**Background**

We pick table grapes under contract and build our own field equipment. Pickers are short at harvest, so we want a two-arm grape-picking robot on a four-wheel base that levels itself. It drives between the vines, finds the bunches above it with a camera, and twists them off. We build one a year, each for a season's trial.

**Goals**

- Each arm carries 2 kg at full stretch. A bunch weighs about 400 g; the rest is for tools and trials.
- Each arm reaches at least 700 mm from its shoulder.
- The body stands level on slopes up to 10% in any direction.
- It drives at 1 m/s or more and climbs the same 10% on mown grass.
- It turns round on a 9 m headland.
- It runs 5 hours on a charge, at 48 V to suit our chargers.

**Constraints**

- Width over the wheels: at most 1,700 mm, at any body height and with the wheels turned.
- Height with the arms down: at most 1,250 mm, to pass under the fruit.
- Mass with battery: at most 130 kg, for our trailer ramp.
- Dry weather only, but with dust, pollen and grape juice.
- Anyone at either side or behind, or out of reach of the machine, can stop it (stop category 1, EN 60204-1). The arms must not drop when the power fails.
- The battery and fuses must be reachable without taking the machine apart.
- Material, bought parts and outside work: at most €60,000 for one robot, without our own hours.
- Our trade is building single field machines. We have no money for moulds or dies, and nobody who welds aluminium.

---

## What the vineyard asks

At the 130 kg limit each wheel carries on average 130 × 9.81 / 4 = 319 N. On rough ground I give one wheel 1.5 times that, 478 N.

- **Climbing:** 127 N for the slope and about 128 N of rolling drag on grass (10% of the weight) make 255 N.
- **Levelling:** with the wheels at their widest track of 1,300 mm, a 10% slope along the diagonal asks for 0.10 × √(1,300² + 1,000²) = 164 mm between opposite corners.
- **Arms:** 2 kg on an arm of 831 mm is 16.3 N m, before the arm's own weight.

## Four choices that set the layout

| Choice | Option | At the brief's limits | Result |
|---|---|---|---|
| Arms | Two bought industrial arms | About 20 kg and €25,000 each: 125 to 140 kg in all, and most of the budget | Loses |
| | Own arms from two sizes of joint | About 9 kg each | Taken |
| Levelling | Actuators in place of springs | Fewer pieces, but every bump goes hard into the screw | Loses |
| | Actuator, rocker and air shock in series | Lifts and springs each wheel | Taken |
| Turning | Skid steering | Needs four driven wheels and tears the grass | Loses |
| | Steered front, driven rear | Two wheel motors are enough | Taken |
| Frame | Welded tube | Needs an aluminium welder | Loses |
| | Slotted profile between plates | Saw, tap and bolt | Taken |

Four 900 mm rails of 40 × 40 profile run between two 10 mm end plates. The battery and most of the electrics lie inside. A T-shaped torso on the deck carries the camera and both arms. Its post is only 290 mm long, which keeps the camera's top at 1,059 mm.

## Corners that lift the body

Each wheel hangs on two links of equal length, 265 mm from pin to ball. The air shock stands on the lower link and hangs from a rocker, which a self-locking linear actuator turns.

- **Travel:** 50 mm of actuator stroke turns the rocker 42° and the links 44°. The wheel moves 265 × (sin 36.9° + sin 7.4°) = 193 mm, against the 164 mm needed.
- **Force:** the worst leverage from wheel to actuator is 5.27, with the corner fully down and the shock fully home. 478 × 5.27 = 2,520 N, against 3,000 N rated.
- **Lower link:** past the shock, its two legs are 12 × 18 mm. 478 N × 132 mm gives 49 MPa, against a fatigue strength of about 97 MPa for 6061-T6.

The actuators of one axle push against each other through centre plates, held to a cross member by struts and braces.

## Steering and drive

A rack with ±38 mm of travel turns the inner wheel 23° and the outer one 19°. If a standing tyre drags over its whole 103 mm offset, it asks 0.8 × 319 × 0.103 = 26 N m. At full lock the two wheels' levers are 77 and 119 mm, so the rack needs about 560 N. The gear motor gives 10 N m / 13.5 mm = 740 N, of which I count on 700 N.

## Fourteen joints from two modules

Each arm has four large and three small joints. A joint holds a frameless motor, a bought strain wave unit with its own crossed roller bearing, a pin brake and encoders. Repeating two sizes keeps the milling and the spares down, which serves the budget.

| Axis | Needs | Has |
|---|---|---|
| Shoulder swing, shoulder pitch | 45 N m: 16 payload, about 29 arm (estimate) | 0.5 × 160 × 0.65 = 52 N m |
| Arm roll, elbow (480 mm lever) | about 18 N m | 52 N m |
| Forearm roll, wrist pitch (291 mm) | about 8 N m | 0.25 × 80 × 0.65 = 13 N m |
| Wrist turn (load 50 mm off axis) | about 1 N m | 13 N m |
| Driven wheel | 255 × 0.19 / 2 = 24 N m | 35 N m |
| Levelling | 2,520 N | 3,000 N |
| Steering | 560 N | 700 N |

The small joint's nominal rating of 15 N m needs 75% efficiency; the load doesn't. The yokes carry each bending joint on one side only, so they are of 7075.

When the power goes, a pin catches a star on the rotor. The star slips at 0.43 N m, which is 69 N m at a large joint: more than the 45 N m load, and softer than a dead stop.

## Hands that hold without power

Worm gear motors drive two fingers and a thumb. The thumb closes against both fingers, so its motor gives 3 N m to their 1.5 N m each. I estimate 27 N at the tip pads. With friction of 0.4 to 0.5 on both sides, that holds 22 to 27 N, against 19.6 N for 2 kg. A friction grip should hold twice its load, and juice makes the pads slippery, so a heavy tool could fall on someone's foot. Before release for anything over 22 / 2 / 9.81 = 1.1 kg, the load needs a handle that locks into the fingers by its shape, pull-tested with juice on the pads. Still to be worked out is where it bears on the finger segments with the hand pointing down, up or sideways, and whether the pins, the printed outer segments and the worm gears take 2 × 19.6 = 39 N there without any friction. The model doesn't have this handle yet, so the hand misses the 2 kg.

## How one set gets made

With one robot a year and no tooling, nearly everything is cut from stock, printed or bought.

| Pieces | Material | Process |
|---|---|---|
| Rails, post, crossbar | 6063-T6 profile | sawn, tapped |
| End, cross member, centre, rocker and tower plates | 6061-T6 | laser-cut, drilled; end plates also milled and tapped |
| Floor, deck, panels, hatches | 5052-H32 | laser-cut |
| Links, uprights, carriers, clevises | 6061-T6 | milled |
| Struts, braces, tie rods | 6061-T6 bar | sawn, tapped |
| Joint housings | 6061-T6 | milled or turned |
| Yokes | 7075-T6 | milled |
| Stub axles, rotor shafts | 42CrMo4 | turned, ground |
| Rack | C45 | teeth cut, blackened |
| Rack guides, pinion bearing | acetal | sawn or milled |
| Palms, knuckle blocks, outer finger segments, covers | PA12 | powder-printed |
| Pads | NBR | laser-cut |

Garden-tractor wheels, shocks, actuators, wheel motors, gear units, battery and camera are bought.

## Power, cables and stopping

A 48 V, 30 Ah battery feeds a 60 A fuse, an isolator and two contactors, then a board with a fuse for each branch. One 4.5 mm cable goes to each shoulder. From there, flat cables run from joint to joint through the hollow shafts and under the yoke covers. Actuator leads leave through glands in the end plates, wheel motor leads through the side panels.

Two stop buttons stand on the deck and one on a bar at the rear; a radio stop covers anyone further off. The drives ramp down, and 1 s later the contactors open. Two fans blow in through filters, and the hatches close on foam.

## Building and reaching into it

1. Bolt up the rails and end plates; add floor, electrics, link carriers and deck.
2. Lower in the battery through its hatch.
3. Build each bulkhead on the bench and bolt it on, then the corners and wheels.
4. Fit the steering from below as one unit.
5. Erect the torso. Add the arms joint by joint from the shoulder, threading the cable.

The rear hatch frees the battery; the front one opens on most of the fuses.

## Check against the brief

| Target | Verdict |
|---|---|
| 2 kg an arm | Missed by the hand: its friction grip is good for 1.1 kg by estimate on clean pads, and has to be pull-tested with juice. Joints to be tested: they need 45 of 52 N m by estimate |
| Reach 700 mm | Met: 831 mm |
| Level on 10% | Met with equal load on the shocks: 193 mm of 164. To be tested with the arms stretched to one side |
| 1 m/s, climb 10% | Met: 75 rpm on a 190 mm radius is 1.49 m/s; 24 of 35 N m. Tyre grip to be tested |
| 9 m headland | Met: about 7.3 m |
| 5 hours | To be tested: 1,440 Wh allows 288 W on average |
| Width 1,700 mm | Met: about 1,530 mm, links level and at full lock |
| Height 1,250 mm | Met: 1,059 mm standing, 1,107 mm with the shocks fully out |
| 130 kg | To be weighed: estimated at 103 to 118 kg |
| Dust and juice, dry weather | To be tested; keyboard and camera are bare, so rain is excluded |
| Stopping, arms held | Brakes hold 69 N m against 45; stop circuit to be tested |
| Battery and fuse access | Battery: met, 320 × 232 mm with its terminals through its own hatch of 348 × 272 mm. Fuses: to be tested; the main fuse lies just behind the front opening's edge and is reached under the deck |
| €60,000 | Not costed: bought parts, material and outside work must be priced before release. Own arms, two joint sizes, profile frame and garden-tractor wheels serve it |

Three more weak spots stay open. With both corners of an axle fully lowered, only about 68 mm is left under the towing lug, which can strike the ground before the shocks are fully home. With all four corners down, the steering motor hangs just as low. The levelling control needs a limit that keeps both corners of an axle from going fully down together, worked out with the shocks home. The front tie rods have about 1 mm of room when full lock, a lowered corner and a closed shock meet, which must be tried on the machine; if they touch, the rack's stop pins must move inward. The steering pinion relies on a flat and one set screw. If they let go, the robot can't steer, so the pinion must get a key or a cross pin before it drives.

design.py (build123d, millimetres) builds the pieces and their assembly, and ends with product, the parts list, where each made piece names the folder of its shop programs. Its other words: bodies: what moves as one, the first standing still; joins: how the copies of a body hold; joints: a tree, each at 0 in the pose drawn; loops: pins that close a linkage; couples: gears, screws, belts and cables; rolls: how it runs on the floor; cables: drawn only; order: each copy with the way it comes from, and how far; show: about six seconds of the product at work; along: threaded on before the wire is fixed; yearly: how many are made in a year; spec: the ratings, loads, sizes and flows of such a product; drives: what moves each axis; tools: tool points with their payload. Part 1 of 5:

FILE: design.py
"""Two-arm grape-picking robot on a four-wheel base that levels itself."""

import math
from collections import defaultdict
from dataclasses import dataclass

from build123d import *


# Fits
SLIP = 0.04  # off a spigot that slides into its bore
BOND = 0.04  # room for retaining compound
BEARING_FIT = 0.01  # a bearing's seat is so much tight (k5), or loose where its ring slides on (g6)
LEAD = 0.4  # lead-in chamfer
PRINT_PLAY = 0.3
CLEAR = {2: 2.2, 3: 3.4, 4: 4.5, 5: 5.5, 6: 6.6, 8: 9}  # clearance holes, ISO 273
CBORE = {3: 6, 4: 8, 5: 10, 6: 11, 8: 15}
PITCH = {2: 0.4, 3: 0.5, 4: 0.7, 5: 0.8, 6: 1, 8: 1.25, 10: 1.5, 12: 1.75, 16: 2}
SPRING_PIN = (2, 10)  # ISO 8752
DOWEL_L = 12  # ISO 2338 m6, in reamed holes

# Wheels
TYRE_D, TYRE_W, TREAD_ROWS, TREAD_H, TYRE_WALL = 380, 126, 42, 5, 6
TREAD_FACE = [(0, 24), (2.5, 44), (8.5, 57), (18, 63), (33, 65)]  # drop from the crown, and distance from the middle
BLOCK_PITCH, BLOCK_GAP, BLOCK_VEE, RIB_W, RIB_START = 34, 5.5, 8, 6, 59
BEAD_D, RIM_D, RIM_W, RIM_T = 152, 178, 102, 2  # 6 inch garden-tractor rim
TRACK, WHEELBASE = 1194, 1000
AXLE_Z = TYRE_D / 2
WHEEL_PCD, WHEEL_PILOT, HUB_D, VALVE_TURN = 80, 52, 98, 135
AXLE_D, AXLE_THREAD, AXLE_THREAD_L, AXLE_COLLAR = 20, 16, 22.5, 26
WHEEL_BEARING = (20, 42, 12)  # 6004

# Suspension: x runs outward, y = 0 is the axle's plane
PIN_X, PIN_D = 282, 10
LINK_RUN, LINK_DROP, LINK_GAP = 212, 159, 140
LINK_L = math.hypot(LINK_RUN, LINK_DROP)
DROOP = math.degrees(math.atan2(LINK_DROP, LINK_RUN))
BALL_X = PIN_X + LINK_RUN
LOW_Z = AXLE_Z - LINK_GAP / 2 + LINK_DROP
HIGH_Z = LOW_Z + LINK_GAP
LINK_T, LINK_IN, LINK_OUT = 18, 31, 46.8
LOWER_NOSE, LOWER_STEP, KEEL_H, KEEL_FROM, KEEL_TO = 27, (124, 38), 12, (16, 44), (110, 118)  # the lower link's nose from its ball, the step in its legs, and the keels under them
ROD_END_D, ROD_END_L, ROD_END_OUT, ROD_END_THREAD, BALL_D, BALL_W = 12, 57, 39, 22, 22, 30
LOWER_THREAD = ROD_END_L - LOWER_NOSE + 3
UPRIGHT_T, UPRIGHT_W, UPRIGHT_H, UPRIGHT_NOTCH, MOTOR_PCD = 22, 70, 166, 30, 52
UPRIGHT_HOLES, UPRIGHT_HOLE_D = (50, 100), 9
STEER_ARM, TIE_DROP, TIE_D, ARM_FOOT = 88, 33, 18, 13
HORN_BACK, HORN_IN, HORN_DROP = 112, 10, 40  # the front tie rods' outer balls, behind and inside the kingpins and below the axle: 23 and 19 degrees at full lock
HORN_W, HORN_H, HORN_SKEW, HORN_HEAD = 18, 24, 20, 22  # the ball's seat is turned toward the tie rod
RACK_BALL_X, RACK_BALL_Y = PIN_X - HORN_IN, 185  # the inner balls stay beside the floor's edge, behind the link carriers
TIE_L, FRONT_TIE_L = LINK_L - 2 * ROD_END_OUT, round(math.hypot(LINK_L, RACK_BALL_Y - HORN_BACK)) - 2 * ROD_END_OUT
HUB_FACE = TRACK / 2 - RIM_T - BALL_X
HUB_BEARINGS = (26, HUB_FACE)
HUB_WAIST, HUB_WAIST_D, HUB_HOLES = (HUB_BEARINGS[0] - 4, HUB_FACE - 14), 52, (20, 74)  # the holes, for lightness: diameter and circle
AXLE_END = HUB_BEARINGS[1] + WHEEL_BEARING[2] - 0.5
AXLE_RELIEFS, AXLE_RELIEF_D = ((0.5 - UPRIGHT_T / 2, 4.5 - UPRIGHT_T / 2), (AXLE_END - 4, AXLE_END)), 13
CLEVIS_AT, CLEVIS_UP, CLEVIS_SCREWS = 95, 26, [(-11, -14), (11, 14)]
ROCKER_PIVOT, ROCKER_PUSH, ROCKER_SHOCK, ROCKER_MID = (269, 471), (337, 523), (366, 437), (328, 476)
PLATE_T, FORK_GAP, EYE_W, SLEEVE_D, PIVOT_HOLE = 8, 20, 19, 12, 8.2
SHOCK_L, SHOCK_STROKE, SHOCK_CAN, SHOCK_SHAFT = 216, 63, 45, 27
ACTUATOR_EYE, ACTUATOR_D, ACTUATOR_TUBE, ACTUATOR_ROD, ACTUATOR_SEAMS = (22, 517), 36, 228, 20, (73, 82, 141)
LEVEL_RANGE = [-50, 0]
STEER_STROKE, RACK_EYE, TOE_BAR_H = 38, 16, 32  # the rack is a square bar, as thick as the toe bar
GEAR_MODULE, PINION_TEETH, BACKLASH, RACK_GAPS = 1.5, 18, 0.1, 21
PINION_R, TOOTH_PITCH = GEAR_MODULE * PINION_TEETH / 2, math.pi * GEAR_MODULE
PINION_Z = GEAR_MODULE - RACK_EYE / 2 - PINION_R
PINION_FACE, PINION_HUB, PINION_SCREW, PINION_BEARING = (8, 23), (22, 44), 27.5, (46, 12, 48)  # from the gear motor's face; the bearing's width, thickness and height
STEER_MOTOR, STEER_BOSS, STEER_SHAFT, STEER_PCD = ((56, 61.5), (52, 175)), (32, 4), (12, 32, 11, 25), 44  # the shaft: diameter, length, flat and its length
MOTOR_BRACKET, BRACKET_Y, BRACKET_SCREW = (88, 30, 60, 4), 12, (36, 30)  # angle 60 x 30 x 4
GUIDE, GUIDE_X, GUIDE_SCREW, GUIDE_PLAY, RACK_STOP = (24, 44, 28), 198, 15, 0.15, (5, 20)
RACK_PLATE_Y, RACK_PLATE_T, RACK_FOOT_Y, BEARING_SCREW = (12, 40), 15, 26, 17
TOE_BAR_HOLES = (22, 28)  # for lightness: diameter and pitch
TOE_Y, TOE_Z = STEER_ARM + BALL_W / 2 + RACK_EYE / 2, AXLE_Z + LINK_DROP - TIE_DROP
RACK_Y, RACK_Z = RACK_BALL_Y + BALL_W / 2 + RACK_EYE / 2, AXLE_Z + LINK_DROP - HORN_DROP

# Bulkhead
HALF_W = 250
MEMBER_Z, MEMBER_H, MEMBER_SLOT = 291, 61, (128, 134, 17)
TOWER_W, TOWER_FOOT, TOWER_HEAD, TOWER_T, TOWER_BAR = 20, 266, HIGH_Z + 19, 4, (16, 11.5)  # two plates with a bar between them
TOWER_DEEP = 2 * TOWER_T + TOWER_BAR[1]
TOWER_Y = (FORK_GAP - TOWER_DEEP) / 2  # the middle of a tower and of its rocker
TOWER_X = HALF_W - TOWER_W / 2
TOWER_BOLTS, TOWER_END_BOLTS, CARRIER_BOLTS = (314, 349), (279, 419), (296, 366, 401)
CARRIER_T, CARRIER_HALF, LUG_T, LUG_R = 14, 60, 12, 12
CARRIER_TOP = HIGH_Z + LUG_R + 4
END_PLATE_BOLTS, END_PLATE_DOWELS, CARRIER_DOWEL = (352, 394, 448, 490), (374, 468), (5, 20)
CARRIER_TAIL, CARRIER_TAIL_T, RAIL_BOLTS = 150, 9, (75, 135)  # each carrier reaches along both rails
TAIL_POCKET = (76, 100, 7)
STRUT_TOP, STRUT_FOOT, STRUT_D = (29, 459), (29, 346), 14
BRACE_TOP, BRACE_FOOT, BRACE_D = (29, 476), (TOWER_X, 384), 18
EYE_T, EYE_OUT = 7, 17.5  # DIN 444 M6
MAST_D, MAST_BOLT, MAST_FOOT, MAST_TOP = 20, 494, 480, 664
MAST_CAP, SWITCH_X = (70, 30, 13), -19

# Body
RAIL, SLOT_W, SLOT_LIP, SLOT_DEEP, CORE_D, PORT_DEPTH = 40, 8, 4.5, 12.5, 6.8, 22  # 40 series profile, slot 8, thin-walled (1.45 kg/m)
BODY_Y, END_T, FLOOR_Z, DECK_Z, SHEET_T, PANEL_T = 40, 10, 340, 505, 3, 1.5
BODY_L, BODY_H = WHEELBASE - 2 * BODY_Y, DECK_Z - SHEET_T - FLOOR_Z
RAIL_L, RAIL_X = BODY_L - 2 * END_T, HALF_W - RAIL / 2
RAIL_ZS = (FLOOR_Z + RAIL / 2, FLOOR_Z + BODY_H - RAIL / 2)
PANEL_L, PANEL_SCREWS, FLOOR_SCREWS, DECK_SCREWS = WHEELBASE - 2 * CARRIER_TAIL - 1, (170, 500, 830), (80, 500, 920), (100, 900)
VENT, VENTS, VENT_PITCH, VENT_Y = (64, 6), 22, 12, 600  # the fans' outlets in the side panels
END_POCKETS, END_POCKET_DEEP = ((41, 42), (155, 112)), 7.5  # middle and width; the rib between the inner two carries the stop bar
FRONT_POCKETS = ((379, 58), (462, 60))  # middle and height, below and above the glands
FAN_AT, FAN_S, FAN_T, FAN_PITCH, FAN_FLANGE, FAN_BORE, FAN_HUB, FAN_BLADES, FAN_STRUT = (120, 407), 120, 25, 105, 4, 115.6, 42, 7, 3.4
FAN_RING, FAN_OPENING, FAN_SCREW, GUARD_WIRE = (110, 117.4, 6), 118, 5.5, 1.6
LEAD_HOLES, GLAND_D, GLAND_HOLE, GLAND_H, GLAND_THREAD = {"front": (42, 420), "rear": (80, 420)}, 12, 12.5, 22, 8  # M12 x 1.5 cable glands
MOTOR_HOLE, MOTOR_GLAND_D, MOTOR_GLAND_H, MOTOR_CABLE = (790, 420), 20, 27, 11  # M20 x 1.5 cable glands in the side panels
RACK_HOLE, RACK_TOP = (-60, 280), FLOOR_Z - SHEET_T - RACK_PLATE_T - RACK_Z  # the gland in the floor, and the rack plate's underside above the rack
DECK_HOLES = {"arm": (198, 640), "stop": (198, 340), "mast": (45, 120)}  # on both sides
COMPUTER_HOLES = [(-198, 680), (-198, 720)]
BATTERY, BATTERY_Y, STRAP_X, STRAP_W, STRAP_T, STRAP_FOOT = (320, 220, 140), 801, 110, 30, 2, 25
FOAM_T, STRAP_PLAY = 4, 0.5  # 6 mm foam as squeezed under the battery
BATTERY_GRIP, BATTERY_STOP, BATTERY_STOP_SCREW = (130, 80, 34), (120, 28, 30), (40, -18)
HATCHES = {"Fuse hatch": ((216, 288), (-64, 314)), "Hatch": ((348, 272), (0, 802))}  # openings in the deck: size, middle
HATCH_LAP, HATCH_SCREW_OUT, HATCH_PITCH = 14, 9.5, 160  # the screws' distance from the opening, and their largest pitch
HATCH_GASKET_T, HATCH_GAP = 3, 2  # closed-cell foam, squeezed by a third
FAN_FILTER_T, VENT_FILTER, DRAINS, DRAIN_D = 7, (280, 80, 5), ((190, 92), (190, 935)), 5
STRAP_SCREW = BATTERY[1] / 2 + 18
ISOLATOR_AT, CHARGE_AT, CHARGE_DEEP = (0, 630), (-70, 630), 26
POWER_BOARD, POWER_BOARD_AT, POWER_BOARD_HOLES, STANDOFF_H = (150, 100), (0, 340), (138, 88), 10
POWER_TERMINALS = {"left arm": (-54, 36), "chopper": (-30, 36), "24 V": (-6, 36), "wheels": (21, 36), "right arm": (48, 36), "48 V in": (26, -36), "0 V in": (52, -36)}  # on the power board
FUSE_Y = 10
CAN_SOCKETS = {name: (12 * k - 56, -42) for k, name in enumerate(("Safety relay", "computer", "Wheel drive", "Actuator drive", "Tilt sensor"))}
UNITS = {  # cases on the floor: size, places
    "Contactor": ((44, 44, 58), [(127, 400), (127, 330)]),
    "Main fuse": ((70, 30, 28), [(-127, 470)]),
    "Branch fuse": ((24, 26, 20), [(-172, 322), (-110, 322)]),
    "Precharge relay": ((44, 36, 28), [(140, 470)]),
    "Brake chopper": ((120, 60, 40), [(-58, 135)]),
    "Tilt sensor": ((40, 40, 20), [(0, 560)]),
    "Safety relay": ((70, 90, 45), [(-127, 390)]),
    "Converter 24 V": ((74, 120, 36), [(-127, 240)]),
    "Converter 12 V": ((74, 74, 32), [(127, 234)]),
    "Fuse block": ((84, 44, 32), [(-10, 225)]),
    "Actuator drive": ((120, 80, 30), [(100, 154)]),
    "Wheel drive": ((140, 110, 32), [(0, 450)]),
}
UNIT_EAR = 8  # from a case to its screws
FUSED_LOADS = ("computer", "safety relay", "left fan", "right fan", "tilt sensor")  # along the 12 V fuse block: 10, 3, 1, 1 and 1 A

# Torso
TORSO_Y, BEAM_L, BEAM_CBORE, POST_L, CROSSBAR_L = 550, 480, 13, 290, 500
POST_Z = DECK_Z + RAIL
SHOULDER_Z = POST_Z + POST_L + RAIL
GUSSET_T, GUSSET_HOLES = 5, [(-85, -20), (85, -20), (-20, 30), (20, 30)]
GUSSET_WINDOW = (110, 22)  # for lightness
NECK_W, NECK_H, NECK_T, NECK_SCREW = 104, 80, 4, (30, 54)
CAMERA, CAMERA_FOOT, CAMERA_SCREW_X = (249, 66, 44), 20, 38
COMPUTER, COMPUTER_AT = (124, 112, 52), (-140, TORSO_Y - RAIL / 2)
KEYBOARD, KEYBOARD_X, STAND_Y, STAND_TILT, STAND_T, STAND_FOOT = (130, 430, 16), 124, 195, 13, 2, 21
STAND_RUN, STAND_HOLE = 435, 4
COIL_AT, COIL_D = (30, 538), 48  # the spare length of the keyboard's lead
STOP_BOX, STOP_Y = (44, 40, 34), 430
STOP_BAR, STOP_BAR_Z, STOP_BAR_HOLES, STOP_HOLE = (20, 228), 434, (12, 17, 4), (END_POCKETS[0][0], 420)  # a third button stands level with the rear tyres' edge; holes: diameter, pitch, number
STOP_ON_BAR = STOP_BAR[1] - STOP_BOX[0] / 2 - UNIT_EAR - 6
AERIAL_AT, AERIAL_D, AERIAL_H, AERIAL_FOOT_T = (28, -28), 7, 58, 3  # from the deck's front right screw
AERIAL_HOLE = (198, 150)


@dataclass
class Module:
    """One size of arm joint. z = 0 is the output face, and z runs in toward the motor."""
    name: str
    od: float
    seat: float  # gear unit, end shield and rear spigot
    gear_l: float
    gear_pcd: float
    gear_screws: int
    gear_screw_l: float
    spline_w: float
    cup_d: float
    flange: float
    link_pcd: float
    link_screw: int
    link_screws: int
    dowels: int  # in the spigot that the module stands on
    motor: tuple  # outside, stator bore, rotor bore
    stack: float
    winding: float
    ratio: int
    rated: float
    peak: float

    def __post_init__(self):
        self.z_spline = self.gear_l - self.spline_w
        self.z_wall = self.gear_l + CUP_ROOM
        self.z_stack = self.z_wall + 5 + self.winding
        self.z_shield = self.z_stack + self.stack + self.winding + 1
        self.z_board = self.z_shield + BOARD_Z
        self.length = self.z_shield + SHIELD_T + SKIRT_L
        self.room = self.seat - 10
        self.neck = self.od / 2 + SADDLE_R + 1
        self.shield_pcd = self.seat - 5


# Arm joints
FLANGE_OUT, GEAR_SCREW_SEAT, FLANGE_THREAD, RACE_Z, CUP_Z, CUP_ROOM = 1.6, 4.8, 8, 12, 18, 1  # of the gear units
SHIELD_T, SKIRT_L, SPIGOT_L, CAP_T, CAP_ROOM = 3, 14, 11.5, 5.5, 3
SADDLE_R, NECK_STEP = 5, 1  # the blend round a housing's neck, and the step from it to the next skirt
KEY, KEY_Z, KEY_TURN, KEY_PLAY = (5, 8), 4, 25, 0.02  # radial dowels in a spigot, which enter the slots of a skirt
ROTOR_FLOAT, SHIELD_SCREWS = 0.1, (20, 190)  # off the diameter, so that the shield fits one way only
ROTOR_BEARING, SHAFT_BORE, SHAFT_TAIL, TAIL_PITCH, TAIL_THREAD, TAIL_FLAT = (15, 24, 5), 11, 14, 0.5, 3.2, 6.4  # 6802-2RS
JOURNAL, SHAFT_FLAT, SHAFT_FLAT_L = ROTOR_BEARING[0] + BEARING_FIT, 6.9, 6
CABLE_TUBE, SLEEVE_END, SLEEVE_NOSE, SLEEVE_PRESS, SLEEVE_CONE = 10, 9, 10, 0.03, 0.8
SHAFT_SEAL, SHAFT_NOSE, INPUT_HUB = (CABLE_TUBE, 14, 3), (13, 4), (17.5, 8)
STAR_R, STAR_HUB, STAR_TEETH, STAR_TOOTH, STAR_T, FRICTION_T = 12.8, 20.4, 4, 3, 2, 0.8
CLUTCH_SPRING, CLUTCH_SPRING_H, CLUTCH_NUT, CLUTCH_SLOT = (15.2, 22, 0.75), 1.4, (24, 2.2), (3, 1)  # 105 N as fitted: the star slips at 0.43 N m
CODE_DISC, CODE_HUB, CODE_TRACK, POLE_PAIRS = (18, 25.2, 0.6), 20, 11.2, 7
MAGNET_RING = (SLEEVE_END, 15, 1.6)
CLUTCH_Z, TAIL_END, MAGNET_Z, BOARD_Z = 3, 10, 11.3, 13.5  # from the end shield's seat
STAR_Z = CLUTCH_Z + FRICTION_T
NUT_Z = STAR_Z + STAR_T + FRICTION_T + CLUTCH_SPRING_H
BOARD_D, HAND_BOARD_D, BOARD_HOLE, BOARD_T, BOARD_SCREW_R, BOARD_FLAT = 49, 58, 9, 1.6, 21.5, 22.6
PLUG_IN, PLUG_OUT, PLUG_H = 12, 14.4, 0.8  # Molex Pico-Lock 2.0, eight ways: the sockets' mouths from a board's middle, and the wires' height over it
CLAMP_BEAM, CLAMP_H, CLAMP_ARCH, CLAMP_FOOT, CLAMP_JAW = (5.8, 9.3), 4.5, 1.6, (5.4, 2.5), (12, 1.1)  # the wire clamp's jaw is drawn 0.2 into the wires
BRAKE_SOCKET, PHASE_PADS = (14.2, -13), (-16.3, 0)  # on a drive board
DIGIT_SOCKETS = [(9, 22), (-9, 22), (-14.5, -16), (14.5, -16)]  # on a hand board: fingers, thumb swing, thumb
SOLENOID_Y, BRAKE_PIN, BRAKE_PIN_Z, BRAKE_STROKE = -13.6, 3, STAR_Z + STAR_T / 2 - SHIELD_T, 2.4
SOLENOID_SCREW, SOLENOID_FOOT = (7.2, -16), (19, 4.8, 1.2)
SOLENOID, NOTCH_W, LEAD_SLOT_X, PORT_D, WIRE_WAY = (10, 10.5, 7.4), 10, -16.8, 8, 12
SKIRT_SCREWS, CAP_SCREWS, SKIRT_SCREW_Z = (45, 135, 225, 315), (195, 345), 6
LARGE = Module("Large", od=76, seat=70, gear_l=48, gear_pcd=62, gear_screws=8, gear_screw_l=50, spline_w=7.5, cup_d=50.8, flange=45, link_pcd=38, link_screw=4, link_screws=6,
               dowels=2, motor=(60, 43, 33), stack=10, winding=4.5, ratio=160, rated=52, peak=120)
SMALL = Module("Small", od=66, seat=60, gear_l=45, gear_pcd=53, gear_screws=4, gear_screw_l=45, spline_w=6.5, cup_d=43.2, flange=37, link_pcd=30, link_screw=4, link_screws=4,
               dowels=1, motor=(50, 35, 26), stack=8, winding=4, ratio=80, rated=15, peak=42)


@dataclass
class Knee:
    """A bending joint: the yoke on one module's output, the module across it, and the module on that one's neck."""
    name: str
    module: Module
    after: Module
    rise: float  # from the yoke's seat to the axis
    side: float  # from the limb's middle to the output face
    web: float
    duct: float


SHOULDER = Knee("Shoulder", LARGE, LARGE, rise=60, side=47, web=13, duct=7)
ELBOW = Knee("Elbow", LARGE, SMALL, rise=80, side=51, web=30, duct=20)
WRIST = Knee("Wrist", SMALL, SMALL, rise=60, side=46, web=21, duct=15)
CHEEK_T, CHEEK_SEAT, YOKE_RIM, YOKE_WAIST, RECESS, WEB_SEAT, WEB_FILLET, DOWEL_IN = 8, 4, 4, 6, 1, 2.5, 6.5, 6
FOLD_PLAY = 1.5  # between the elbow's yoke and the folded forearm
DOME_H, COVER_WALL, COVER_SIDE, COVER_BACK, COVER_ROUND, COVER_THROAT = 17, 2, 3.5, 6.5, 20, 12
COVER_SCREW, COVER_SEAT, WIRE_RUN, WIRE_CHANNEL = (10, 5), 2, 2.2, (9, 4.2)  # the screws beside the wires and below the cheek
SHOULDER_X, MOUNT_T, MOUNT_SCREW_SEAT = 358, 12, 7
STALK_D, STALK_WALL, STALK_CONE, STALK_FOOT, STALK_PCD = 50, 4, (17, 28), 10, 30  # the slim link from the crossbar to the shoulder
STALK_L = SHOULDER_X - LARGE.neck - CROSSBAR_L / 2 - MOUNT_T + RECESS
FEED_D, FEED_Z = 4.5, 33
TUBE_L, TUBE_HEAD, TUBE_FOOT = 115, 7, 14
WIRE_D, BUS_WIRE_D = 1.6, 1.3


@dataclass
class WormMotor:
    """One size of sealed worm gear motor: the output lies along x, the motor behind it along -z."""
    name: str
    head: float
    gearbox_l: float
    length: float
    rated: float
    peak: float


FINGER_MOTOR = WormMotor("Digit", head=22, gearbox_l=32, length=62, rated=1.5, peak=2.5)
THUMB_MOTOR = WormMotor("Thumb", head=26, gearbox_l=34, length=74, rated=3, peak=5)  # it meets both fingers: 27 N at the tip pads

# Hand: z runs out from the wrist flange, +y is the back of the hand
PALM_CUFF, PALM_FACE_ROW = (-56, 72, -36, 36, 35), (105, 102, -36, 47, 10)  # the ends of the wedge: z, width, low, high, corner
PALM_SPLIT, PALM_FACE, FLUTE = 55, PALM_FACE_ROW[0], (2.6, 1.2, 34)  # the flutes: radius, depth, length
PALM_WALL, CUFF_WALL, PALM_BASE, PALM_SCREWS, HAND_BOARD_Z = 2.5, 2, 5, [(-37, -22), (37, -22), (0, 35.5)], 12
KNUCKLE_Z, FINGER_X, FINGER_Y, THUMB_Y, SWING_Y, SWING_Z = 122, 33, 30, -52.5, 2, 86
FINGER_W, FINGER_T, FINGER_END_T, SEGMENT, TIP_BEND, TIP_W = 26, 14, 10, 50, 15, 12
BRIDGE, SEGMENT_SLOT, HORN_D = (18, 32), (9, 43, 5), 7  # along the inner segment: the bridge between its two bars, and the slot through them
TAPER = math.degrees(math.asin((FINGER_T - FINGER_END_T) / 2 / SEGMENT))
PAD, TIP_START, TIP_BEVEL = (12, 14, 3), 38, 35  # the tip pads stand parallel on a 5 mm stalk
GEARBOX_W, GEARBOX_SCREW, MOTOR_CAN, HEX = 16, 24, 15.6, 6
FORK_W = GEARBOX_W + 1
TONGUE_W = FORK_W - 2 * PRINT_PLAY
LINK_ROOT, LINK_TIP, CURL_T, CURL_PIN, FINGER_PIN = (-8, -2), (11, -1), 2, 3, 4  # y, z from the knuckle and from the middle joint
HEX_HOLE, KNUCKLE_PIN_X, SWING_HEX, SWING_PIN, SWING_LEAD = HEX - 0.02, (FINGER_W + FORK_W) / 4, (-16, 8.5), -12.3, 0.8  # along a worm wheel's axis
THUMB_SEAT, SWING_FLANGE, SWING_BUSH = PALM_CUFF[2] - 0.4, (32, 4.5), (SHAFT_SEAL[0], 12, 20)
SWING_JOURNAL = SWING_BUSH[0] - SLIP  # leaves play once it is anodised and the bush is pressed in
SWING_SCREWS, SWING_SCREW_SEAT, SWING_DOWEL_X, SWING_DOWEL_DEEP = (23, 12), THUMB_SEAT - 30.5, 12.5, 10
O_RING, O_RING_GROOVE, O_RING_Z = (15, 2.5), (19.6, 3.4), -FINGER_MOTOR.gearbox_l - 4.5  # round each finger motor, squeezed 20%
PALM_GASKET, PALM_GAP, PALM_COLLAR = (4, 1.5), 1, 5.6  # width and thickness; the collars round the screws leave it this gap
GROMMET, GROMMET_AT = (3, 5, 8, 1.5), (0, PALM_CUFF[2], 28)  # bore, hole, flange, wall
CURL_EYE = 3.2
CURL_L = math.dist(LINK_ROOT, (LINK_TIP[0], SEGMENT + LINK_TIP[1]))
CURL_X = FINGER_W / 2 + 0.6
LUG_X = CURL_X + CURL_T + PRINT_PLAY

# Axes: range from the arm hanging straight, degrees a second
AXES = {"shoulder swing": (-170, 170, 60), "shoulder pitch": (-15, 195, 60), "arm roll": (-170, 170, 90), "elbow": (0, 135, 90),
        "forearm roll": (-170, 170, 120), "wrist pitch": (-100, 100, 120), "wrist turn": (-170, 170, 120)}
DIGIT_RANGE, THUMB_SWING = (-30, 60), 35
POSE = {"right": dict(zip(AXES, (12, 39, 14, 72, 0, -18, -37))), "left": dict(zip(AXES, (-1, 7, 23, 88, 87, -24, 2)))}
GRIP = {"right": (44, -11), "left": (2, -15)}  # fingers, thumb

UP = (Align.CENTER, Align.CENTER, Align.MIN)
DOWN = (Align.CENTER, Align.CENTER, Align.MAX)
X, Y, Z = Vector(1, 0, 0), Vector(0, 1, 0), Vector(0, 0, 1)
ALONG_X = Plane((0, 0, 0), Z, X)
SIDES = (1, -1)
ORIGIN, FLIP = Location(), Rot(180, 0, 0)


# ---------------------------------------------------------------- sketches and features

def half_section(*corners):
    """Half of a turned piece through (diameter, z) corners; a third number chamfers that corner."""
    spots, points = [Vector(c[0] / 2, c[1]) for c in corners], []
    for k, corner in enumerate(corners):
        neighbours = (spots[k - 1], spots[(k + 1) % len(spots)])
        points += [spots[k] + (n - spots[k]).normalized() * corner[2] for n in neighbours] if len(corner) > 2 else [spots[k]]
    return outline(Plane.XZ, *[(p.X, p.Y) for p in points])


def outline(plane, *corners):
    """A closed outline on a plane; a third number rounds that corner."""
    with BuildSketch() as sketch:
        with BuildLine():
            Polyline(*[c[:2] for c in corners], close=True)
        make_face()
        for c in corners:
            if len(c) > 2:
                fillet(sketch.vertices().sort_by_distance((c[0], c[1], 0))[0], c[2])
    face = sketch.face()
    return plane * (face if face.normal_at().Z > 0 else -face)


def mirrored(half, axis=0):
    """The corners of a symmetric outline, from those of one half."""
    return [*half, *[tuple(-v if k == axis else v for k, v in enumerate(c)) for c in reversed(half) if c[axis]]]


def circle_of(pcd, count=6, start=0):
    return [(pcd / 2 * math.cos(a), pcd / 2 * math.sin(a)) for a in (math.radians(start + 360 * k / count) for k in range(count))]


def grid(x, y):
    return [(i * x / 2, j * y / 2) for i in SIDES for j in SIDES]


def facing(at, way):
    """A place at a point, with its z along way."""
    return Plane(Vector(at), z_dir=way).location


def drill(mouths, along, d, depth, point=False):
    """Holes from these mouths; with `point`, a blind one ends in the drill's point."""
    tool = Solid.revolve(half_section((0, 0), (d, 0), (d, depth), (0, depth + 0.3 * d * point)), 360, Axis.Z)
    add([facing(mouth, along) * tool for mouth in mouths], mode=Mode.SUBTRACT)


def tap(mouths, along, d, depth):
    """Blind threads of this depth; the core hole runs two pitches further."""
    core, end = round(d - PITCH[d], 1), depth + 2 * PITCH[d]
    tool = Solid.revolve(half_section((0, 0), (d, 0), (d, depth), (core, depth), (core, end), (0, end + 0.3 * core)), 360, Axis.Z)
    add([facing(mouth, along) * tool for mouth in mouths], mode=Mode.SUBTRACT)


def at_z(spots, z):
    return [(x, y, z) for x, y in spots]


def radial(d, z, angles):
    """Places round a barrel, each with its z pointing outward."""
    return [Rot(0, 0, a) * Pos(d / 2, 0, z) * Rot(0, 90, 0) for a in angles]


def drill_radial(places, d, depth):
    with Locations(*places):
        Cylinder(d / 2, depth, align=DOWN, mode=Mode.SUBTRACT)


def block(xs, ys, zs, mode=Mode.ADD):
    with Locations((sum(xs) / 2, sum(ys) / 2, sum(zs) / 2)):
        Box(abs(xs[1] - xs[0]), abs(ys[1] - ys[0]), abs(zs[1] - zs[0]), mode=mode)


def barrel(at, way, d, length, mode=Mode.ADD):
    with Locations(facing(at, way)):
        Cylinder(d / 2, length, align=UP, mode=mode)


def across(width):
    return -width / 2, width / 2


# ---------------------------------------------------------------- standard parts

CAP_HEAD = {2: (3.8, 1.5), 3: (5.5, 2.5), 4: (7, 3), 5: (8.5, 4), 6: (10, 5), 8: (13, 6)}  # ISO 4762: head, key
BUTTON_HEAD = {3: (5.7, 1.65, 2), 4: (7.6, 2.2, 2.5), 5: (9.5, 2.75, 3), 6: (10.5, 3.3, 4), 8: (14, 4.4, 5)}  # ISO 7380: head, height, key
WASHER_T = 1.6  # ISO 7089 M8
SPANNER = {5: 8, 6: 10, 8: 13, 12: 18, 16: 24}
THIN_NUT = {6: 3.2, 12: 6}  # ISO 4035


def hexagon(af, z=0, plane=Plane.XY):
    with BuildSketch(plane.offset(z)) as sketch:
        RegularPolygon(af / 2, 6, major_radius=False)
    return sketch.sketch


def make_cap_screw(d, length):
    head, key = CAP_HEAD[d]
    with BuildPart() as screw:
        revolve(half_section((0, -length), (d, -length), (d, 0), (head, 0), (head, d), (0, d)), Axis.Z)
        extrude(hexagon(key, d), -0.55 * d, mode=Mode.SUBTRACT)
    return screw.part


def make_button_screw(d, length):
    head, high, key = BUTTON_HEAD[d]
    with BuildPart() as screw:
        revolve(half_section((0, -length), (d, -length), (d, 0), (head, 0), (head, 0.3 * high), (1.3 * key, high), (0, high)), Axis.Z)
        extrude(hexagon(key, high), -0.6 * high, mode=Mode.SUBTRACT)
    return screw.part


def make_hexagon_bolt(d, length):
    with BuildPart() as bolt:
        extrude(hexagon(SPANNER[d]), {6: 4, 8: 5.3}[d])
        Cylinder(d / 2, length, align=DOWN)
    return bolt.part


def make_set_screw(d, length):
    with BuildPart() as screw:
        revolve(half_section((0, -length), (d, -length, d / 8), (d, 0), (0, 0)), Axis.Z)
        extrude(hexagon(d / 2), -0.6 * d, mode=Mode.SUBTRACT)
    return screw.part


def make_tapping_screw(d, length):
    with BuildPart() as screw:
        revolve(half_section((0, -length), (0.2 * d, -length), (d, 0.8 * d - length), (d, 0), (1.9 * d, 0), (1.9 * d, 0.83 * d, 0.3 * d), (0, 0.83 * d)), Axis.Z)
        extrude(hexagon(0.7 * d, 0.83 * d), -0.5 * d, mode=Mode.SUBTRACT)
    return screw.part


def make_lock_nut(d):
    steel, high = {5: (4.7, 6.2), 6: (5.2, 7), 8: (6.8, 9.2), 16: (14.8, 19.6)}[d]
    with BuildPart() as nut:
        extrude(hexagon(SPANNER[d]), steel)
        Cylinder(0.47 * SPANNER[d], high, align=UP)
        Hole(d / 2)
    return nut.part


def make_thin_nut(d):
    with BuildPart() as nut:
        extrude(hexagon(SPANNER[d]), THIN_NUT[d])
        Hole(d / 2)
    return nut.part


def ring(bore, od, length):
    with BuildPart() as part:
        Cylinder(od / 2, length, align=UP)
        Hole(bore / 2)
    return part.part


def turned(*corners):
    with BuildPart() as part:
        revolve(half_section(*corners), Axis.Z)
    return part.part


def make_washer():
    return ring(8.4, 16, WASHER_T)


def make_dowel(d, length):
    return turned((0, 0), (d, 0, d / 10), (d, length, d / 10), (0, length))


def make_spring_pin():
    """As it sits in its hole."""
    d, length = SPRING_PIN
    with BuildPart() as pin:
        revolve(half_section((0.6 * d, 0), (d, 0, 0.2), (d, -length, 0.2), (0.6 * d, -length)), Axis.Z)
        block(across(0.24), (-d, 0), (-length, 0), Mode.SUBTRACT)
    return pin.part


def make_rotor_bearing_inner():
    return ring(ROTOR_BEARING[0], 17.9, ROTOR_BEARING[2])


def make_rotor_bearing_outer():
    return ring(18, *ROTOR_BEARING[1:])


def make_wheel_bearing_inner():
    return ring(WHEEL_BEARING[0], 27, WHEEL_BEARING[2])


def make_wheel_bearing_outer():
    return ring(27.1, *WHEEL_BEARING[1:])


def make_slot_nut(d):
    """z = 0 bears under the lips of a slot 8."""
    with BuildPart() as nut:
        extrude(outline(Plane.YZ, *mirrored([(3.9, 1.2), (3.9, 0), (6.75, 0), (6.75, -4), (4, -6.4)])), 11, both=True)
        Hole(d / 2)
    return nut.part


def make_cable_gland():
    with BuildPart() as gland:
        revolve(half_section((0, -GLAND_THREAD), (GLAND_D, -GLAND_THREAD), (GLAND_D, 5.5), (16.7, 5.5), (16.7, 16), (GLAND_D, GLAND_H), (0, GLAND_H)), Axis.Z)
        extrude(hexagon(15), 3.5)
        Hole(3.25)
    return gland.part


def make_motor_gland():
    d, h = MOTOR_GLAND_D, MOTOR_GLAND_H
    with BuildPart() as gland:
        revolve(half_section((0, -GLAND_THREAD), (d, -GLAND_THREAD), (d, 9), (25, 9), (25, h, 4), (0, h)), Axis.Z)
        extrude(hexagon(25), 6.5)
        Hole(MOTOR_CABLE / 2 + 0.05)
    return gland.part


# ---------------------------------------------------------------- arm joints

def housing_bore(m):
    """The inside of a joint housing, from the rear to the front: skirt, stator seat, bearing wall, gear seat."""
    stator, brg, relief = m.motor[0] + BOND, ROTOR_BEARING[1] - BEARING_FIT, round(m.cup_d) + 2
    return [(m.seat, m.length, LEAD), (m.seat, m.z_shield), (stator, m.z_shield, LEAD), (stator, m.z_stack), (m.motor[0] - 2.4, m.z_stack),
            (m.motor[0] - 2.4, m.z_wall + 4.5), (brg, m.z_wall + 4.5, LEAD), (brg, m.z_wall + 1), (brg - 3, m.z_wall + 1), (brg - 3, m.z_wall),
            (relief, m.z_wall), (relief, m.gear_l), (m.seat, m.gear_l), (m.seat, FLANGE_OUT, LEAD)]


def gear_screws(m):
    return circle_of(m.gear_pcd, m.gear_screws, 180 / m.gear_screws)


def shield_screws(m):
    return [circle_of(m.shield_pcd, 1, angle)[0] for angle in SHIELD_SCREWS]


def link_screws(m):
    return circle_of(m.link_pcd, m.link_screws, 90 + 180 / m.link_screws)


def flange_dowels(m):
    return circle_of(m.link_pcd, 1, 90)


def link_dowels(m):
    """The flange's dowel, as the link that stands on it sees it."""
    return [(x, -y) for x, y in flange_dowels(m)]


def keys(m, d):
    return radial(d, KEY_Z, [KEY_TURN + 360 * k / m.dowels for k in range(m.dowels)])


def ledge_holes(m):
    """Threads for the gear unit and the end shield."""
    tap(at_z(gear_screws(m), m.gear_l), Z, 3, GEAR_SCREW_SEAT + m.gear_screw_l - m.gear_l + 0.8)
    tap(at_z(shield_screws(m), m.z_shield), -Z, 2, 5.8)


def skirt_holes(m, seat):
    """Screw holes and dowel slots in a skirt that stands on `seat`."""
    width = KEY[0] + KEY_PLAY
    drill_radial([seat * p for p in radial(m.od, SKIRT_SCREW_Z, SKIRT_SCREWS)], CLEAR[4], 4)
    with Locations(*[seat * p for p in keys(m, m.od)]):
        Box(2 * KEY_Z, width, 4, align=DOWN, mode=Mode.SUBTRACT)


def spigot_holes(m, seat):
    drill_radial([seat * p for p in radial(m.seat, SKIRT_SCREW_Z, SKIRT_SCREWS)], 4, 6)
    drill_radial([seat * p for p in keys(m, m.seat)], KEY[0], 6)


def make_roll_housing(m):
    with BuildPart() as housing:
        revolve(half_section((m.od, FLANGE_OUT, 1), (m.od, m.length, LEAD), *housing_bore(m)), Axis.Z)
        ledge_holes(m)
        skirt_holes(m, Pos(0, 0, m.length) * FLIP)
    return housing.part


def spigot(m):
    """The ring that enters a skirt or a tube, standing on z = 0."""
    return [(m.seat - SLIP, 0), (m.seat - SLIP, SPIGOT_L, LEAD), (m.room, SPIGOT_L)]


def port_z(k):
    return k.side + k.after.room / 2 - PORT_D / 2 - 0.5


def make_housing(k):
    """A bending joint's housing: a barrel, blended into the round neck for the next module along +y."""
    m, n = k.module, k.after
    neck = Pos(0, m.neck, k.side) * Rot(-90, 0, 0)
    with BuildPart() as housing:
        revolve(Rot(0, 0, -90) * half_section((0, FLANGE_OUT), (m.od, FLANGE_OUT, LEAD), (m.od, m.length, LEAD), (0, m.length)), Axis.Z)
        barrel((0, 0, k.side), Y, n.od - 2 * NECK_STEP, m.neck)
        fillet([e for e in housing.edges() if e.geom_type not in (GeomType.LINE, GeomType.CIRCLE)], SADDLE_R)
        mouths = [(m.seat + 2 * LEAD, m.length), (m.seat, m.length - LEAD)], [(m.seat, FLANGE_OUT + LEAD), (m.seat + 2 * LEAD, FLANGE_OUT)]
        revolve(half_section((0, m.length), *mouths[0], *housing_bore(m)[1:-1], *mouths[1], (0, FLANGE_OUT)), Axis.Z, mode=Mode.SUBTRACT)
        revolve(neck * half_section(*spigot(n)[:2], (0, SPIGOT_L), (0, 0)), Axis(neck.position, Y))
        barrel(neck.position - Y * CAP_ROOM, Y, n.room, CAP_ROOM + SPIGOT_L, Mode.SUBTRACT)
        ledge_holes(m)
        drill([(0, m.neck, port_z(k))], -Y, PORT_D, m.neck - m.motor[0] / 2 + 2)  # wires to the next module
        drill_radial(radial(m.od, m.length - SKIRT_SCREW_Z, CAP_SCREWS), CLEAR[4], 4)
        spigot_holes(n, neck)
    return housing.part


def make_cap(m):
    with BuildPart() as cap:
        revolve(half_section((0, -CAP_T), (m.od, -CAP_T, 2.5), (m.od, 0), *spigot(m), (m.room, -CAP_ROOM), (0, -CAP_ROOM)), Axis.Z)
        block(across(NOTCH_W), (-m.od / 2, -m.room / 2 + 2), (1, SPIGOT_L), Mode.SUBTRACT)  # wire way
        drill_radial(radial(m.seat, SKIRT_SCREW_Z, [-a for a in CAP_SCREWS]), 4, 6)
    return cap.part


def make_rotor_shaft(m):
    tail, seat, shoulder = SHAFT_TAIL - SLIP, m.motor[2] - BOND, 17.5
    top, clutch, end = m.z_stack + m.stack, m.z_shield + CLUTCH_Z, m.z_shield + TAIL_END
    nose, tip = SHAFT_NOSE[0] - BOND, m.z_spline - SHAFT_NOSE[1]
    with BuildPart() as shaft:
        revolve(half_section((SHAFT_BORE, tip), (nose, tip, 0.3), (nose, m.z_spline),
                             (JOURNAL, m.z_spline, LEAD), (JOURNAL, m.z_wall + 6), (shoulder, m.z_wall + 6), (shoulder, m.z_stack),
                             (seat, m.z_stack, LEAD), (seat, top), (m.motor[2] + 2, top), (m.motor[2] + 2, top + 1.2), (shoulder, top + 1.2), (shoulder, m.z_shield - 3),
                             (JOURNAL, m.z_shield - 3), (JOURNAL, clutch), (tail, clutch), (tail, end, 0.3), (SHAFT_BORE, end)), Axis.Z)
        block(across(JOURNAL), (-JOURNAL, -SHAFT_FLAT), (m.z_spline, m.z_spline + SHAFT_FLAT_L), Mode.SUBTRACT)  # drives the wave generator
        block(across(JOURNAL), (-JOURNAL, -TAIL_FLAT), (clutch, end), Mode.SUBTRACT)  # drives the friction washers
    return shaft.part


def make_end_shield(m):
    """Screwed to the housing; carries the rear bearing, the brake solenoid, and the drive board on its rim."""
    brg, top, rim = ROTOR_BEARING[1], BOARD_Z, 2 * BOARD_SCREW_R
    with BuildPart() as shield:
        revolve(half_section((brg, -3, LEAD), (brg + 5, -3), (brg + 5, 0), (m.seat - SLIP, 0, LEAD), (m.seat - SLIP, SHIELD_T), (rim + 4, SHIELD_T), (rim + 4, top),
                             (rim - 4, top), (rim - 4, SHIELD_T), (brg - 3, SHIELD_T), (brg - 3, 2 + ROTOR_FLOAT), (brg, 2 + ROTOR_FLOAT)), Axis.Z)
        block(across(SOLENOID_FOOT[0] + 1), (-m.seat / 2, -brg / 2), (SHIELD_T, top), Mode.SUBTRACT)
        extrude(outline(Plane.XY, *mirrored([(NOTCH_W / 2, rim / 2 + 3, 2.5), (NOTCH_W / 2, m.seat)])), SHIELD_T, mode=Mode.SUBTRACT)  # the bus
        with BuildSketch():  # the motor's leads
            with Locations((LEAD_SLOT_X, 0)):
                SlotOverall(11.8, 4.4, rotation=90)
        extrude(amount=SHIELD_T, mode=Mode.SUBTRACT)
        drill(at_z(shield_screws(m), 0), Z, CLEAR[2], SHIELD_T)
        drill(at_z(both(SOLENOID_SCREW), 0), Z, 2, SHIELD_T)
        tap([(s * BOARD_SCREW_R, 0, top) for s in SIDES], -Z, 2, 5.2)
    return shield.part


def make_cable_sleeve(m):
    """Pressed into the flange up to the cone that leads it through the seal, and pushed out from the front for service; the step at its rear end seats the magnet ring."""
    bore, nose, step, seat = CABLE_TUBE - 2, SLEEVE_END + SLEEVE_PRESS, SLEEVE_END - BOND, m.z_shield + MAGNET_Z
    start, end = CUP_Z - SLEEVE_NOSE, seat + MAGNET_RING[2]
    return turned((bore, start), (nose, start, 0.2), (nose, CUP_Z - SLEEVE_CONE), (CABLE_TUBE, CUP_Z), (CABLE_TUBE, seat), (step, seat), (step, end, 0.2), (bore, end))


def make_brake_disc():
    """A star that the pin catches; the rotor then slips to a stop between the friction washers."""
    with BuildPart() as disc:
        with BuildSketch():
            Circle(STAR_HUB / 2)
            with PolarLocations(STAR_HUB / 2, STAR_TEETH, start_angle=45):
                Rectangle(STAR_R, STAR_TOOTH)  # straight flanks, which can't push the pin out
            Circle(STAR_R, mode=Mode.INTERSECT)
            Circle(SHAFT_TAIL / 2, mode=Mode.SUBTRACT)
        extrude(amount=STAR_T)
    return disc.part


def make_friction_washer():
    with BuildSketch() as bore:
        Circle(SHAFT_TAIL / 2 + 0.05)
        split(bisect_by=Plane.XZ.offset(TAIL_FLAT + 0.1), keep=Keep.BOTTOM)
    with BuildPart() as washer:
        Cylinder(STAR_HUB / 2, FRICTION_T, align=UP)
        extrude(bore.sketch, FRICTION_T, mode=Mode.SUBTRACT)
    return washer.part


def make_clutch_spring():
    """Nested wave spring at its working height; it stands 2.1 high when free."""
    bore, od, t = CLUTCH_SPRING
    rise = (CLUTCH_SPRING_H - t) / 2
    rims = [Edge.make_spline([(x, y, rise + rise * math.cos(3 * math.atan2(y, x))) for x, y in circle_of(d, 24)], periodic=True) for d in (bore, od)]
    with BuildPart() as spring:
        extrude(Face.make_surface_from_curves(*rims), t, Z)
    return spring.part


def make_clutch_nut():
    """Sets the brake's slip torque, and centres the code disc on its pilot; the slot takes a peg spanner."""
    (od, high), pilot = CLUTCH_NUT, CODE_DISC[0] - BOND
    top = high + CODE_DISC[2]
    with BuildPart() as nut:
        revolve(half_section((SHAFT_TAIL, 0), (od, 0), (od, high), (pilot, high), (pilot, top, 0.2), (SHAFT_TAIL, top)), Axis.Z)
        block(across(od), across(CLUTCH_SLOT[0]), (top - CLUTCH_SLOT[1], top), Mode.SUBTRACT)
    return nut.part


def make_brake_solenoid():
    w, l, h = SOLENOID
    with BuildPart() as solenoid:
        block(across(w), (SOLENOID_Y - l, SOLENOID_Y), (0, h))
        block(across(SOLENOID_FOOT[0]), (SOLENOID_Y - SOLENOID_FOOT[1], SOLENOID_Y), (0, SOLENOID_FOOT[2]))
        drill(at_z(both(SOLENOID_SCREW), 0), Z, CLEAR[2], SOLENOID_FOOT[2])
        drill([(0, SOLENOID_Y, BRAKE_PIN_Z)], -Y, BRAKE_PIN + 0.05, l - 2)
    return solenoid.part


def make_brake_pin():
    """Drawn with current on; without it, the solenoid's spring pushes the pin between the disc's teeth."""
    with BuildPart() as pin:
        barrel((0, SOLENOID_Y + 0.4, BRAKE_PIN_Z), -Y, BRAKE_PIN, SOLENOID[1] - 1.6)
    return pin.part


def make_motor_encoder_ring():
    """A bright lobe for each pair of the motor's poles, over the matt black nut."""
    bore, od, t = CODE_DISC
    with BuildPart() as disc:
        with BuildSketch():
            Circle(CODE_HUB / 2)
            with PolarLocations(CODE_TRACK, POLE_PAIRS):
                Rectangle(od - CODE_HUB, math.pi * CODE_TRACK / POLE_PAIRS)
            Circle(od / 2, mode=Mode.INTERSECT)
            Circle(bore / 2, mode=Mode.SUBTRACT)
        extrude(amount=t)
    return disc.part


def make_output_encoder_ring():
    return ring(*MAGNET_RING)


def round_board(d):
    with BuildPart() as board:
        with BuildSketch():
            Circle(d / 2)
            Circle(BOARD_HOLE / 2, mode=Mode.SUBTRACT)
            with PolarLocations(BOARD_SCREW_R, 2):
                Circle(CLEAR[2] / 2, mode=Mode.SUBTRACT)
        extrude(amount=BOARD_T)
    return board.part

def make_drive_board():
    with BuildPart() as board:
        add(round_board(BOARD_D))
        block(across(BOARD_D), (-BOARD_D, -BOARD_FLAT), (0, BOARD_T), Mode.SUBTRACT)  # the brake's lead comes up to its socket
    return board.part


def make_wire_clamp():
    """Bridges a board from screw to screw and presses the bus wires onto it, so that their twist ends short of the plug."""
    (near, far), (foot, seat), (jaw, gap) = CLAMP_BEAM, CLAMP_FOOT, CLAMP_JAW
    inner, outer = BOARD_SCREW_R - foot / 2, BOARD_SCREW_R + foot / 2
    with BuildPart() as clamp:
        extrude(outline(Plane.XY, *mirrored([(inner, -near, 2.5), (inner, foot / 2, 2), (outer, foot / 2, 2), (outer, -foot / 2), (outer - 1.6, -far, 2)])), CLAMP_H)
        block(across(2 * outer), across(foot), (seat, CLAMP_H), Mode.SUBTRACT)
        block(across(jaw), (-far, -near), (0, gap), Mode.SUBTRACT)
        for s in SIDES:
            block((s * jaw / 2, s * outer), (-far, -foot / 2 - 1.5), (0, CLAMP_ARCH), Mode.SUBTRACT)
        plate_holes(both((BOARD_SCREW_R, 0)), 2.4)
    return clamp.part


def make_stator(m):
    od, bore, _ = m.motor
    return turned((bore, 0), (bore + 2.6, 0), (bore + 2.6, -m.winding), (od - 3.6, -m.winding, 1.5), (od - 3.6, 0), (od, 0), (od, m.stack), (od - 3.6, m.stack),
                  (od - 3.6, m.stack + m.winding, 1.5), (bore + 2.6, m.stack + m.winding), (bore + 2.6, m.stack), (bore, m.stack))


def make_rotor(m):
    return ring(m.motor[2], m.motor[1] - 1.2, m.stack)


def race(d):
    """The track of a gear unit's crossed rollers."""
    return [(d, RACE_Z - 3), (d + 6, RACE_Z), (d, RACE_Z + 3)]


def make_gear_case(m):  # circular spline, outer race and seal as one
    with BuildPart() as case:
        revolve(half_section((m.flange + 0.1, FLANGE_OUT), *race(m.flange + 0.1), (m.flange + 0.1, CUP_Z - 1), (m.cup_d + 2, CUP_Z - 1), (m.cup_d + 2, m.z_spline),
                             (m.cup_d + 0.1, m.z_spline), (m.cup_d + 0.1, m.gear_l), (m.seat - SLIP, m.gear_l, LEAD), (m.seat - SLIP, FLANGE_OUT)), Axis.Z)
        drill(at_z(gear_screws(m), 0), Z, CBORE[3], GEAR_SCREW_SEAT)
        drill(at_z(gear_screws(m), 0), Z, CLEAR[3], m.gear_l)
    return case.part


def make_gear_output(m):  # flange, inner race and flexspline as one
    cup = m.cup_d - 0.3
    with BuildPart() as output:
        revolve(half_section((SLEEVE_END, 0), (m.flange, 0, LEAD), *race(m.flange), (m.flange, CUP_Z), (cup, CUP_Z), (cup, m.gear_l), (cup - 1.4, m.gear_l), (cup - 1.4, CUP_Z + 1),
                             (CABLE_TUBE + 1, CUP_Z + 1), (CABLE_TUBE, CUP_Z), (SLEEVE_END, CUP_Z - SLEEVE_CONE)), Axis.Z)
        drill(at_z(link_screws(m), 0), Z, m.link_screw, FLANGE_THREAD)
        drill(at_z(flange_dowels(m), 0), Z, m.link_screw, DOWEL_IN)
    return output.part


def make_wave_generator(m):  # cam, flexible bearing, and the hub with its seal on the cable sleeve as one round piece
    bore, od, w, (hub, seal), (nose, deep) = ROTOR_BEARING[0] + BOND, m.cup_d - 2, m.spline_w - 0.6, INPUT_HUB, SHAFT_NOSE
    end, lip = m.spline_w + CUP_ROOM + 1, CABLE_TUBE + 0.1
    with BuildPart() as generator:
        revolve(half_section((lip, -seal), (hub, -seal), (hub, 0), (od, 0), (od, w), (hub, w), (hub, end), (bore, end), (bore, 0), (nose, 0), (nose, -deep - LEAD), (lip, -deep - LEAD)), Axis.Z)
        block(across(bore), (-bore / 2 - 1, -SHAFT_FLAT - 0.05), (0, SHAFT_FLAT_L - 0.5))
    return generator.part


def make_shaft_seal():  # the lip as the shaft spreads it
    d, od, w = SHAFT_SEAL
    return turned((d + 1, 0), (od, 0), (od, w), (od - 1.2, w), (od - 1.8, 0.8), (d + 1, w - 0.4), (SWING_JOURNAL, w - 0.4), (SWING_JOURNAL, w - 1.1))


# ---------------------------------------------------------------- arm links

STALK_SCREWS, STALK_DOWEL = circle_of(STALK_PCD, 4), circle_of(STALK_PCD, 1, 45)


def make_shoulder_mount():
    """Closes the crossbar's end; z = 0 is its outer face, and z runs in toward the profile."""
    with BuildPart() as mount:
        with BuildSketch():
            RectangleRounded(2 * RAIL, 2 * RAIL, 4)
        extrude(amount=MOUNT_T)
        barrel((0, 0, 0), Z, STALK_D + SLIP, RECESS, Mode.SUBTRACT)
        drill(at_z(grid(RAIL, RAIL), 0), Z, CBORE[8], MOUNT_SCREW_SEAT)
        drill(at_z(grid(RAIL, RAIL), 0), Z, CLEAR[8], MOUNT_T)
        drill(at_z(STALK_SCREWS, 0), Z, 6, MOUNT_T)
        drill(at_z(STALK_DOWEL, 0), Z, 4, MOUNT_T)
    return mount.part


def make_shoulder_link():
    """Its skirt, at z = 0, takes the neck of the first housing; its foot is screwed to the mount from inside."""
    m, (wide, slim), bore, floor = LARGE, STALK_CONE, STALK_D - 2 * STALK_WALL, STALK_L - STALK_FOOT
    with BuildPart() as link:
        revolve(half_section((m.seat, 0, LEAD), (m.od, 0, LEAD), (m.od, wide), (STALK_D, slim), (STALK_D, STALK_L, LEAD), (WIRE_WAY, STALK_L), (WIRE_WAY, floor), (bore, floor),
                             (bore, slim - 2), (m.seat, SKIRT_L)), Axis.Z)
        skirt_holes(m, ORIGIN)
        drill(at_z(STALK_SCREWS, floor), Z, CLEAR[6], STALK_FOOT)
        drill(at_z(STALK_DOWEL, floor), Z, 4, STALK_FOOT)
        drill_radial(radial(STALK_D, FEED_Z, [0]), FEED_D + 1, STALK_WALL + 1)  # the arm's feed; its shrink sleeve and the tie that takes its pull are left off
    return link.part


def yoke_r(k):
    return k.module.flange / 2 + YOKE_RIM


def keyhole(r, half, length):
    """A disc, blended into a strip that leaves it along +y."""
    with BuildSketch() as sketch:
        Circle(r)
        Rectangle(2 * half, length, align=(Align.CENTER, Align.MIN))
        fillet([v for v in sketch.vertices() if abs(v.Y - math.sqrt(r ** 2 - half ** 2)) < 0.01], WEB_FILLET)
    return sketch.sketch


def yoke_foot(k):
    """Where the strut leaves the flange's plane, to rise at 45 degrees."""
    return k.side + CHEEK_T - k.duct - RECESS


def cover_screws(k, y=0):
    return [(s * COVER_SCREW[0], k.side + CHEEK_T + y, k.rise - yoke_r(k) - COVER_SCREW[1]) for s in SIDES]


def fold_room(k):
    """What the forearm sweeps when the elbow is shut."""
    reach = k.after.od / 2 + FOLD_PLAY
    with Locations(Pos(0, k.side - RECESS, k.rise) * Rot(0, -AXES["elbow"][1], 0)):
        Box(2 * reach, 2 * k.side, 2 * k.rise, align=(Align.CENTER, Align.MAX, Align.MIN), mode=Mode.SUBTRACT)


def make_yoke(k):
    """Its round web sits on a rolling module's flange at z = 0; a strut rises to the round cheek, at +y, which takes the flange of the bending module."""
    m, r, inner, outer = k.module, yoke_r(k), k.side - RECESS, k.side + CHEEK_T
    half, on_cheek = r - YOKE_WAIST, lambda spots: [(x, outer, k.rise + z) for x, z in spots]
    with BuildPart() as yoke:
        extrude(outline(Plane.YZ, (0, -RECESS), (yoke_foot(k), -RECESS), (outer, k.duct), (outer, k.rise), (inner, k.rise), (inner, k.web, WEB_FILLET), (0, k.web)), half, both=True)
        extrude(Pos(0, 0, -RECESS) * keyhole(r, half, r + 1), k.web + RECESS)
        extrude(Pos(0, inner, k.rise) * Rot(-90, 0, 0) * keyhole(r, half, r + 1), outer - inner)
        if k is ELBOW:
            fold_room(k)
        barrel((0, 0, 0), -Z, m.flange + SLIP, RECESS, Mode.SUBTRACT)
        barrel((0, k.side, k.rise), -Y, m.flange + SLIP, RECESS, Mode.SUBTRACT)
        drill([(0, 0, 0)], Z, WIRE_WAY, k.duct + 3)
        drill(at_z(link_dowels(m), 0), Z, m.link_screw, DOWEL_L - DOWEL_IN + 1, point=True)
        drill(at_z(link_screws(m), k.web), -Z, CBORE[m.link_screw], k.web - WEB_SEAT)
        drill(at_z(link_screws(m), k.web), -Z, CLEAR[m.link_screw], k.web)
        drill([(0, outer, k.rise)], -Y, WIRE_WAY, CHEEK_T)
        drill(on_cheek(link_screws(m)), -Y, CBORE[m.link_screw], CHEEK_T - CHEEK_SEAT)
        drill(on_cheek(link_screws(m)), -Y, CLEAR[m.link_screw], CHEEK_T)
        drill(on_cheek(flange_dowels(m)), -Y, m.link_screw, CHEEK_T)
        drill([(0, outer, k.duct)], -Y, PORT_D, outer - 3, point=True)  # wire duct
        drill(cover_screws(k), -Y, 3, CHEEK_T + RECESS)
    return yoke.part


def rounded_sections(rows, wall=0):
    """Rows of z, width, low, high and corner."""
    sections = []
    for z, width, low, high, corner in rows:
        with BuildSketch(Plane.XY.offset(z)) as sketch:
            with Locations((0, (low + high) / 2)):
                RectangleRounded(width - 2 * wall, high - low - 2 * wall, corner - wall)
        sections.append(sketch.sketch)
    return sections


def dome(k, wall):
    with BuildSketch(Plane.XY.offset(k.rise)) as section:
        with Locations((0, k.side - RECESS)):
            Ellipse(k.module.od / 2 - wall, DOME_H - wall)
            Rectangle(k.module.od, DOME_H + 1, align=(Align.MIN, Align.MIN), mode=Mode.INTERSECT)
    return section.sketch


def make_cover(k):
    """A dome over the yoke's cheek, and a round arm that flows from it down the strut; the wires run under both."""
    r, inner, outer, axis = yoke_r(k), k.side - RECESS, k.side + CHEEK_T, Axis((0, 0, k.rise), Y)
    width, play, (channel, deep) = 2 * (r + COVER_SIDE), PRINT_PLAY, WIRE_CHANNEL
    back = [(-RECESS, yoke_foot(k)), (k.duct, outer - 1), (k.duct + 10, outer), (k.rise - r / 2, outer), (k.rise, outer - 3)]
    with BuildPart() as cover:
        loft(rounded_sections([(z, width, -width / 2, y + COVER_BACK, COVER_ROUND) for z, y in back]))
        block(across(width + 2), (-width, 0), (-RECESS, k.rise), Mode.SUBTRACT)
        extrude(outline(Plane.YZ, (-1, k.web), (inner, k.web, COVER_THROAT), (inner, k.rise + 1), (-1, k.rise + 1)), width, both=True, mode=Mode.SUBTRACT)
        revolve(dome(k, 0), axis)
        revolve(dome(k, COVER_WALL), axis, mode=Mode.SUBTRACT)
        barrel((0, inner, k.rise), -Y, k.module.od + 2, inner, Mode.SUBTRACT)
        if k is ELBOW:
            fold_room(k)
        extrude(Pos(0, 0, -RECESS) * keyhole(r + play, r - YOKE_WAIST + play, r + 1), k.web + RECESS + 1, mode=Mode.SUBTRACT)
        extrude(outline(Plane.YZ, (0, -RECESS), (yoke_foot(k) + 2 * play, -RECESS), (outer + play, k.duct - play), (outer + play, k.rise), (0, k.rise)),
                r - YOKE_WAIST + play, both=True, mode=Mode.SUBTRACT)
        extrude(outline(Plane.YZ, (inner, k.duct - 3), (outer + 1, k.duct - 3), (outer + deep, k.duct + 2), (outer + deep, k.rise), (inner, k.rise)), channel / 2, both=True, mode=Mode.SUBTRACT)
        for screw in cover_screws(k):
            barrel(screw, Y, 9.5, COVER_SEAT)
        drill(cover_screws(k, COVER_SEAT), Y, 6.4, DOME_H)
        drill(cover_screws(k), Y, CLEAR[3], COVER_SEAT)
    return cover.part


def make_tube_head():
    m, back = LARGE, -TUBE_HEAD - RECESS
    with BuildPart() as head:
        revolve(half_section((WIRE_WAY, -TUBE_HEAD), (m.flange + SLIP, -TUBE_HEAD), (m.flange + SLIP, back), (m.od, back, 1), (m.od, 0), *spigot(m), (m.room, -1), (WIRE_WAY, -1)), Axis.Z)
        drill(at_z(link_screws(m), 0), -Z, CLEAR[m.link_screw], TUBE_HEAD)
        drill(at_z(link_dowels(m), 0), -Z, m.link_screw, TUBE_HEAD)
        spigot_holes(m, ORIGIN)
    return head.part
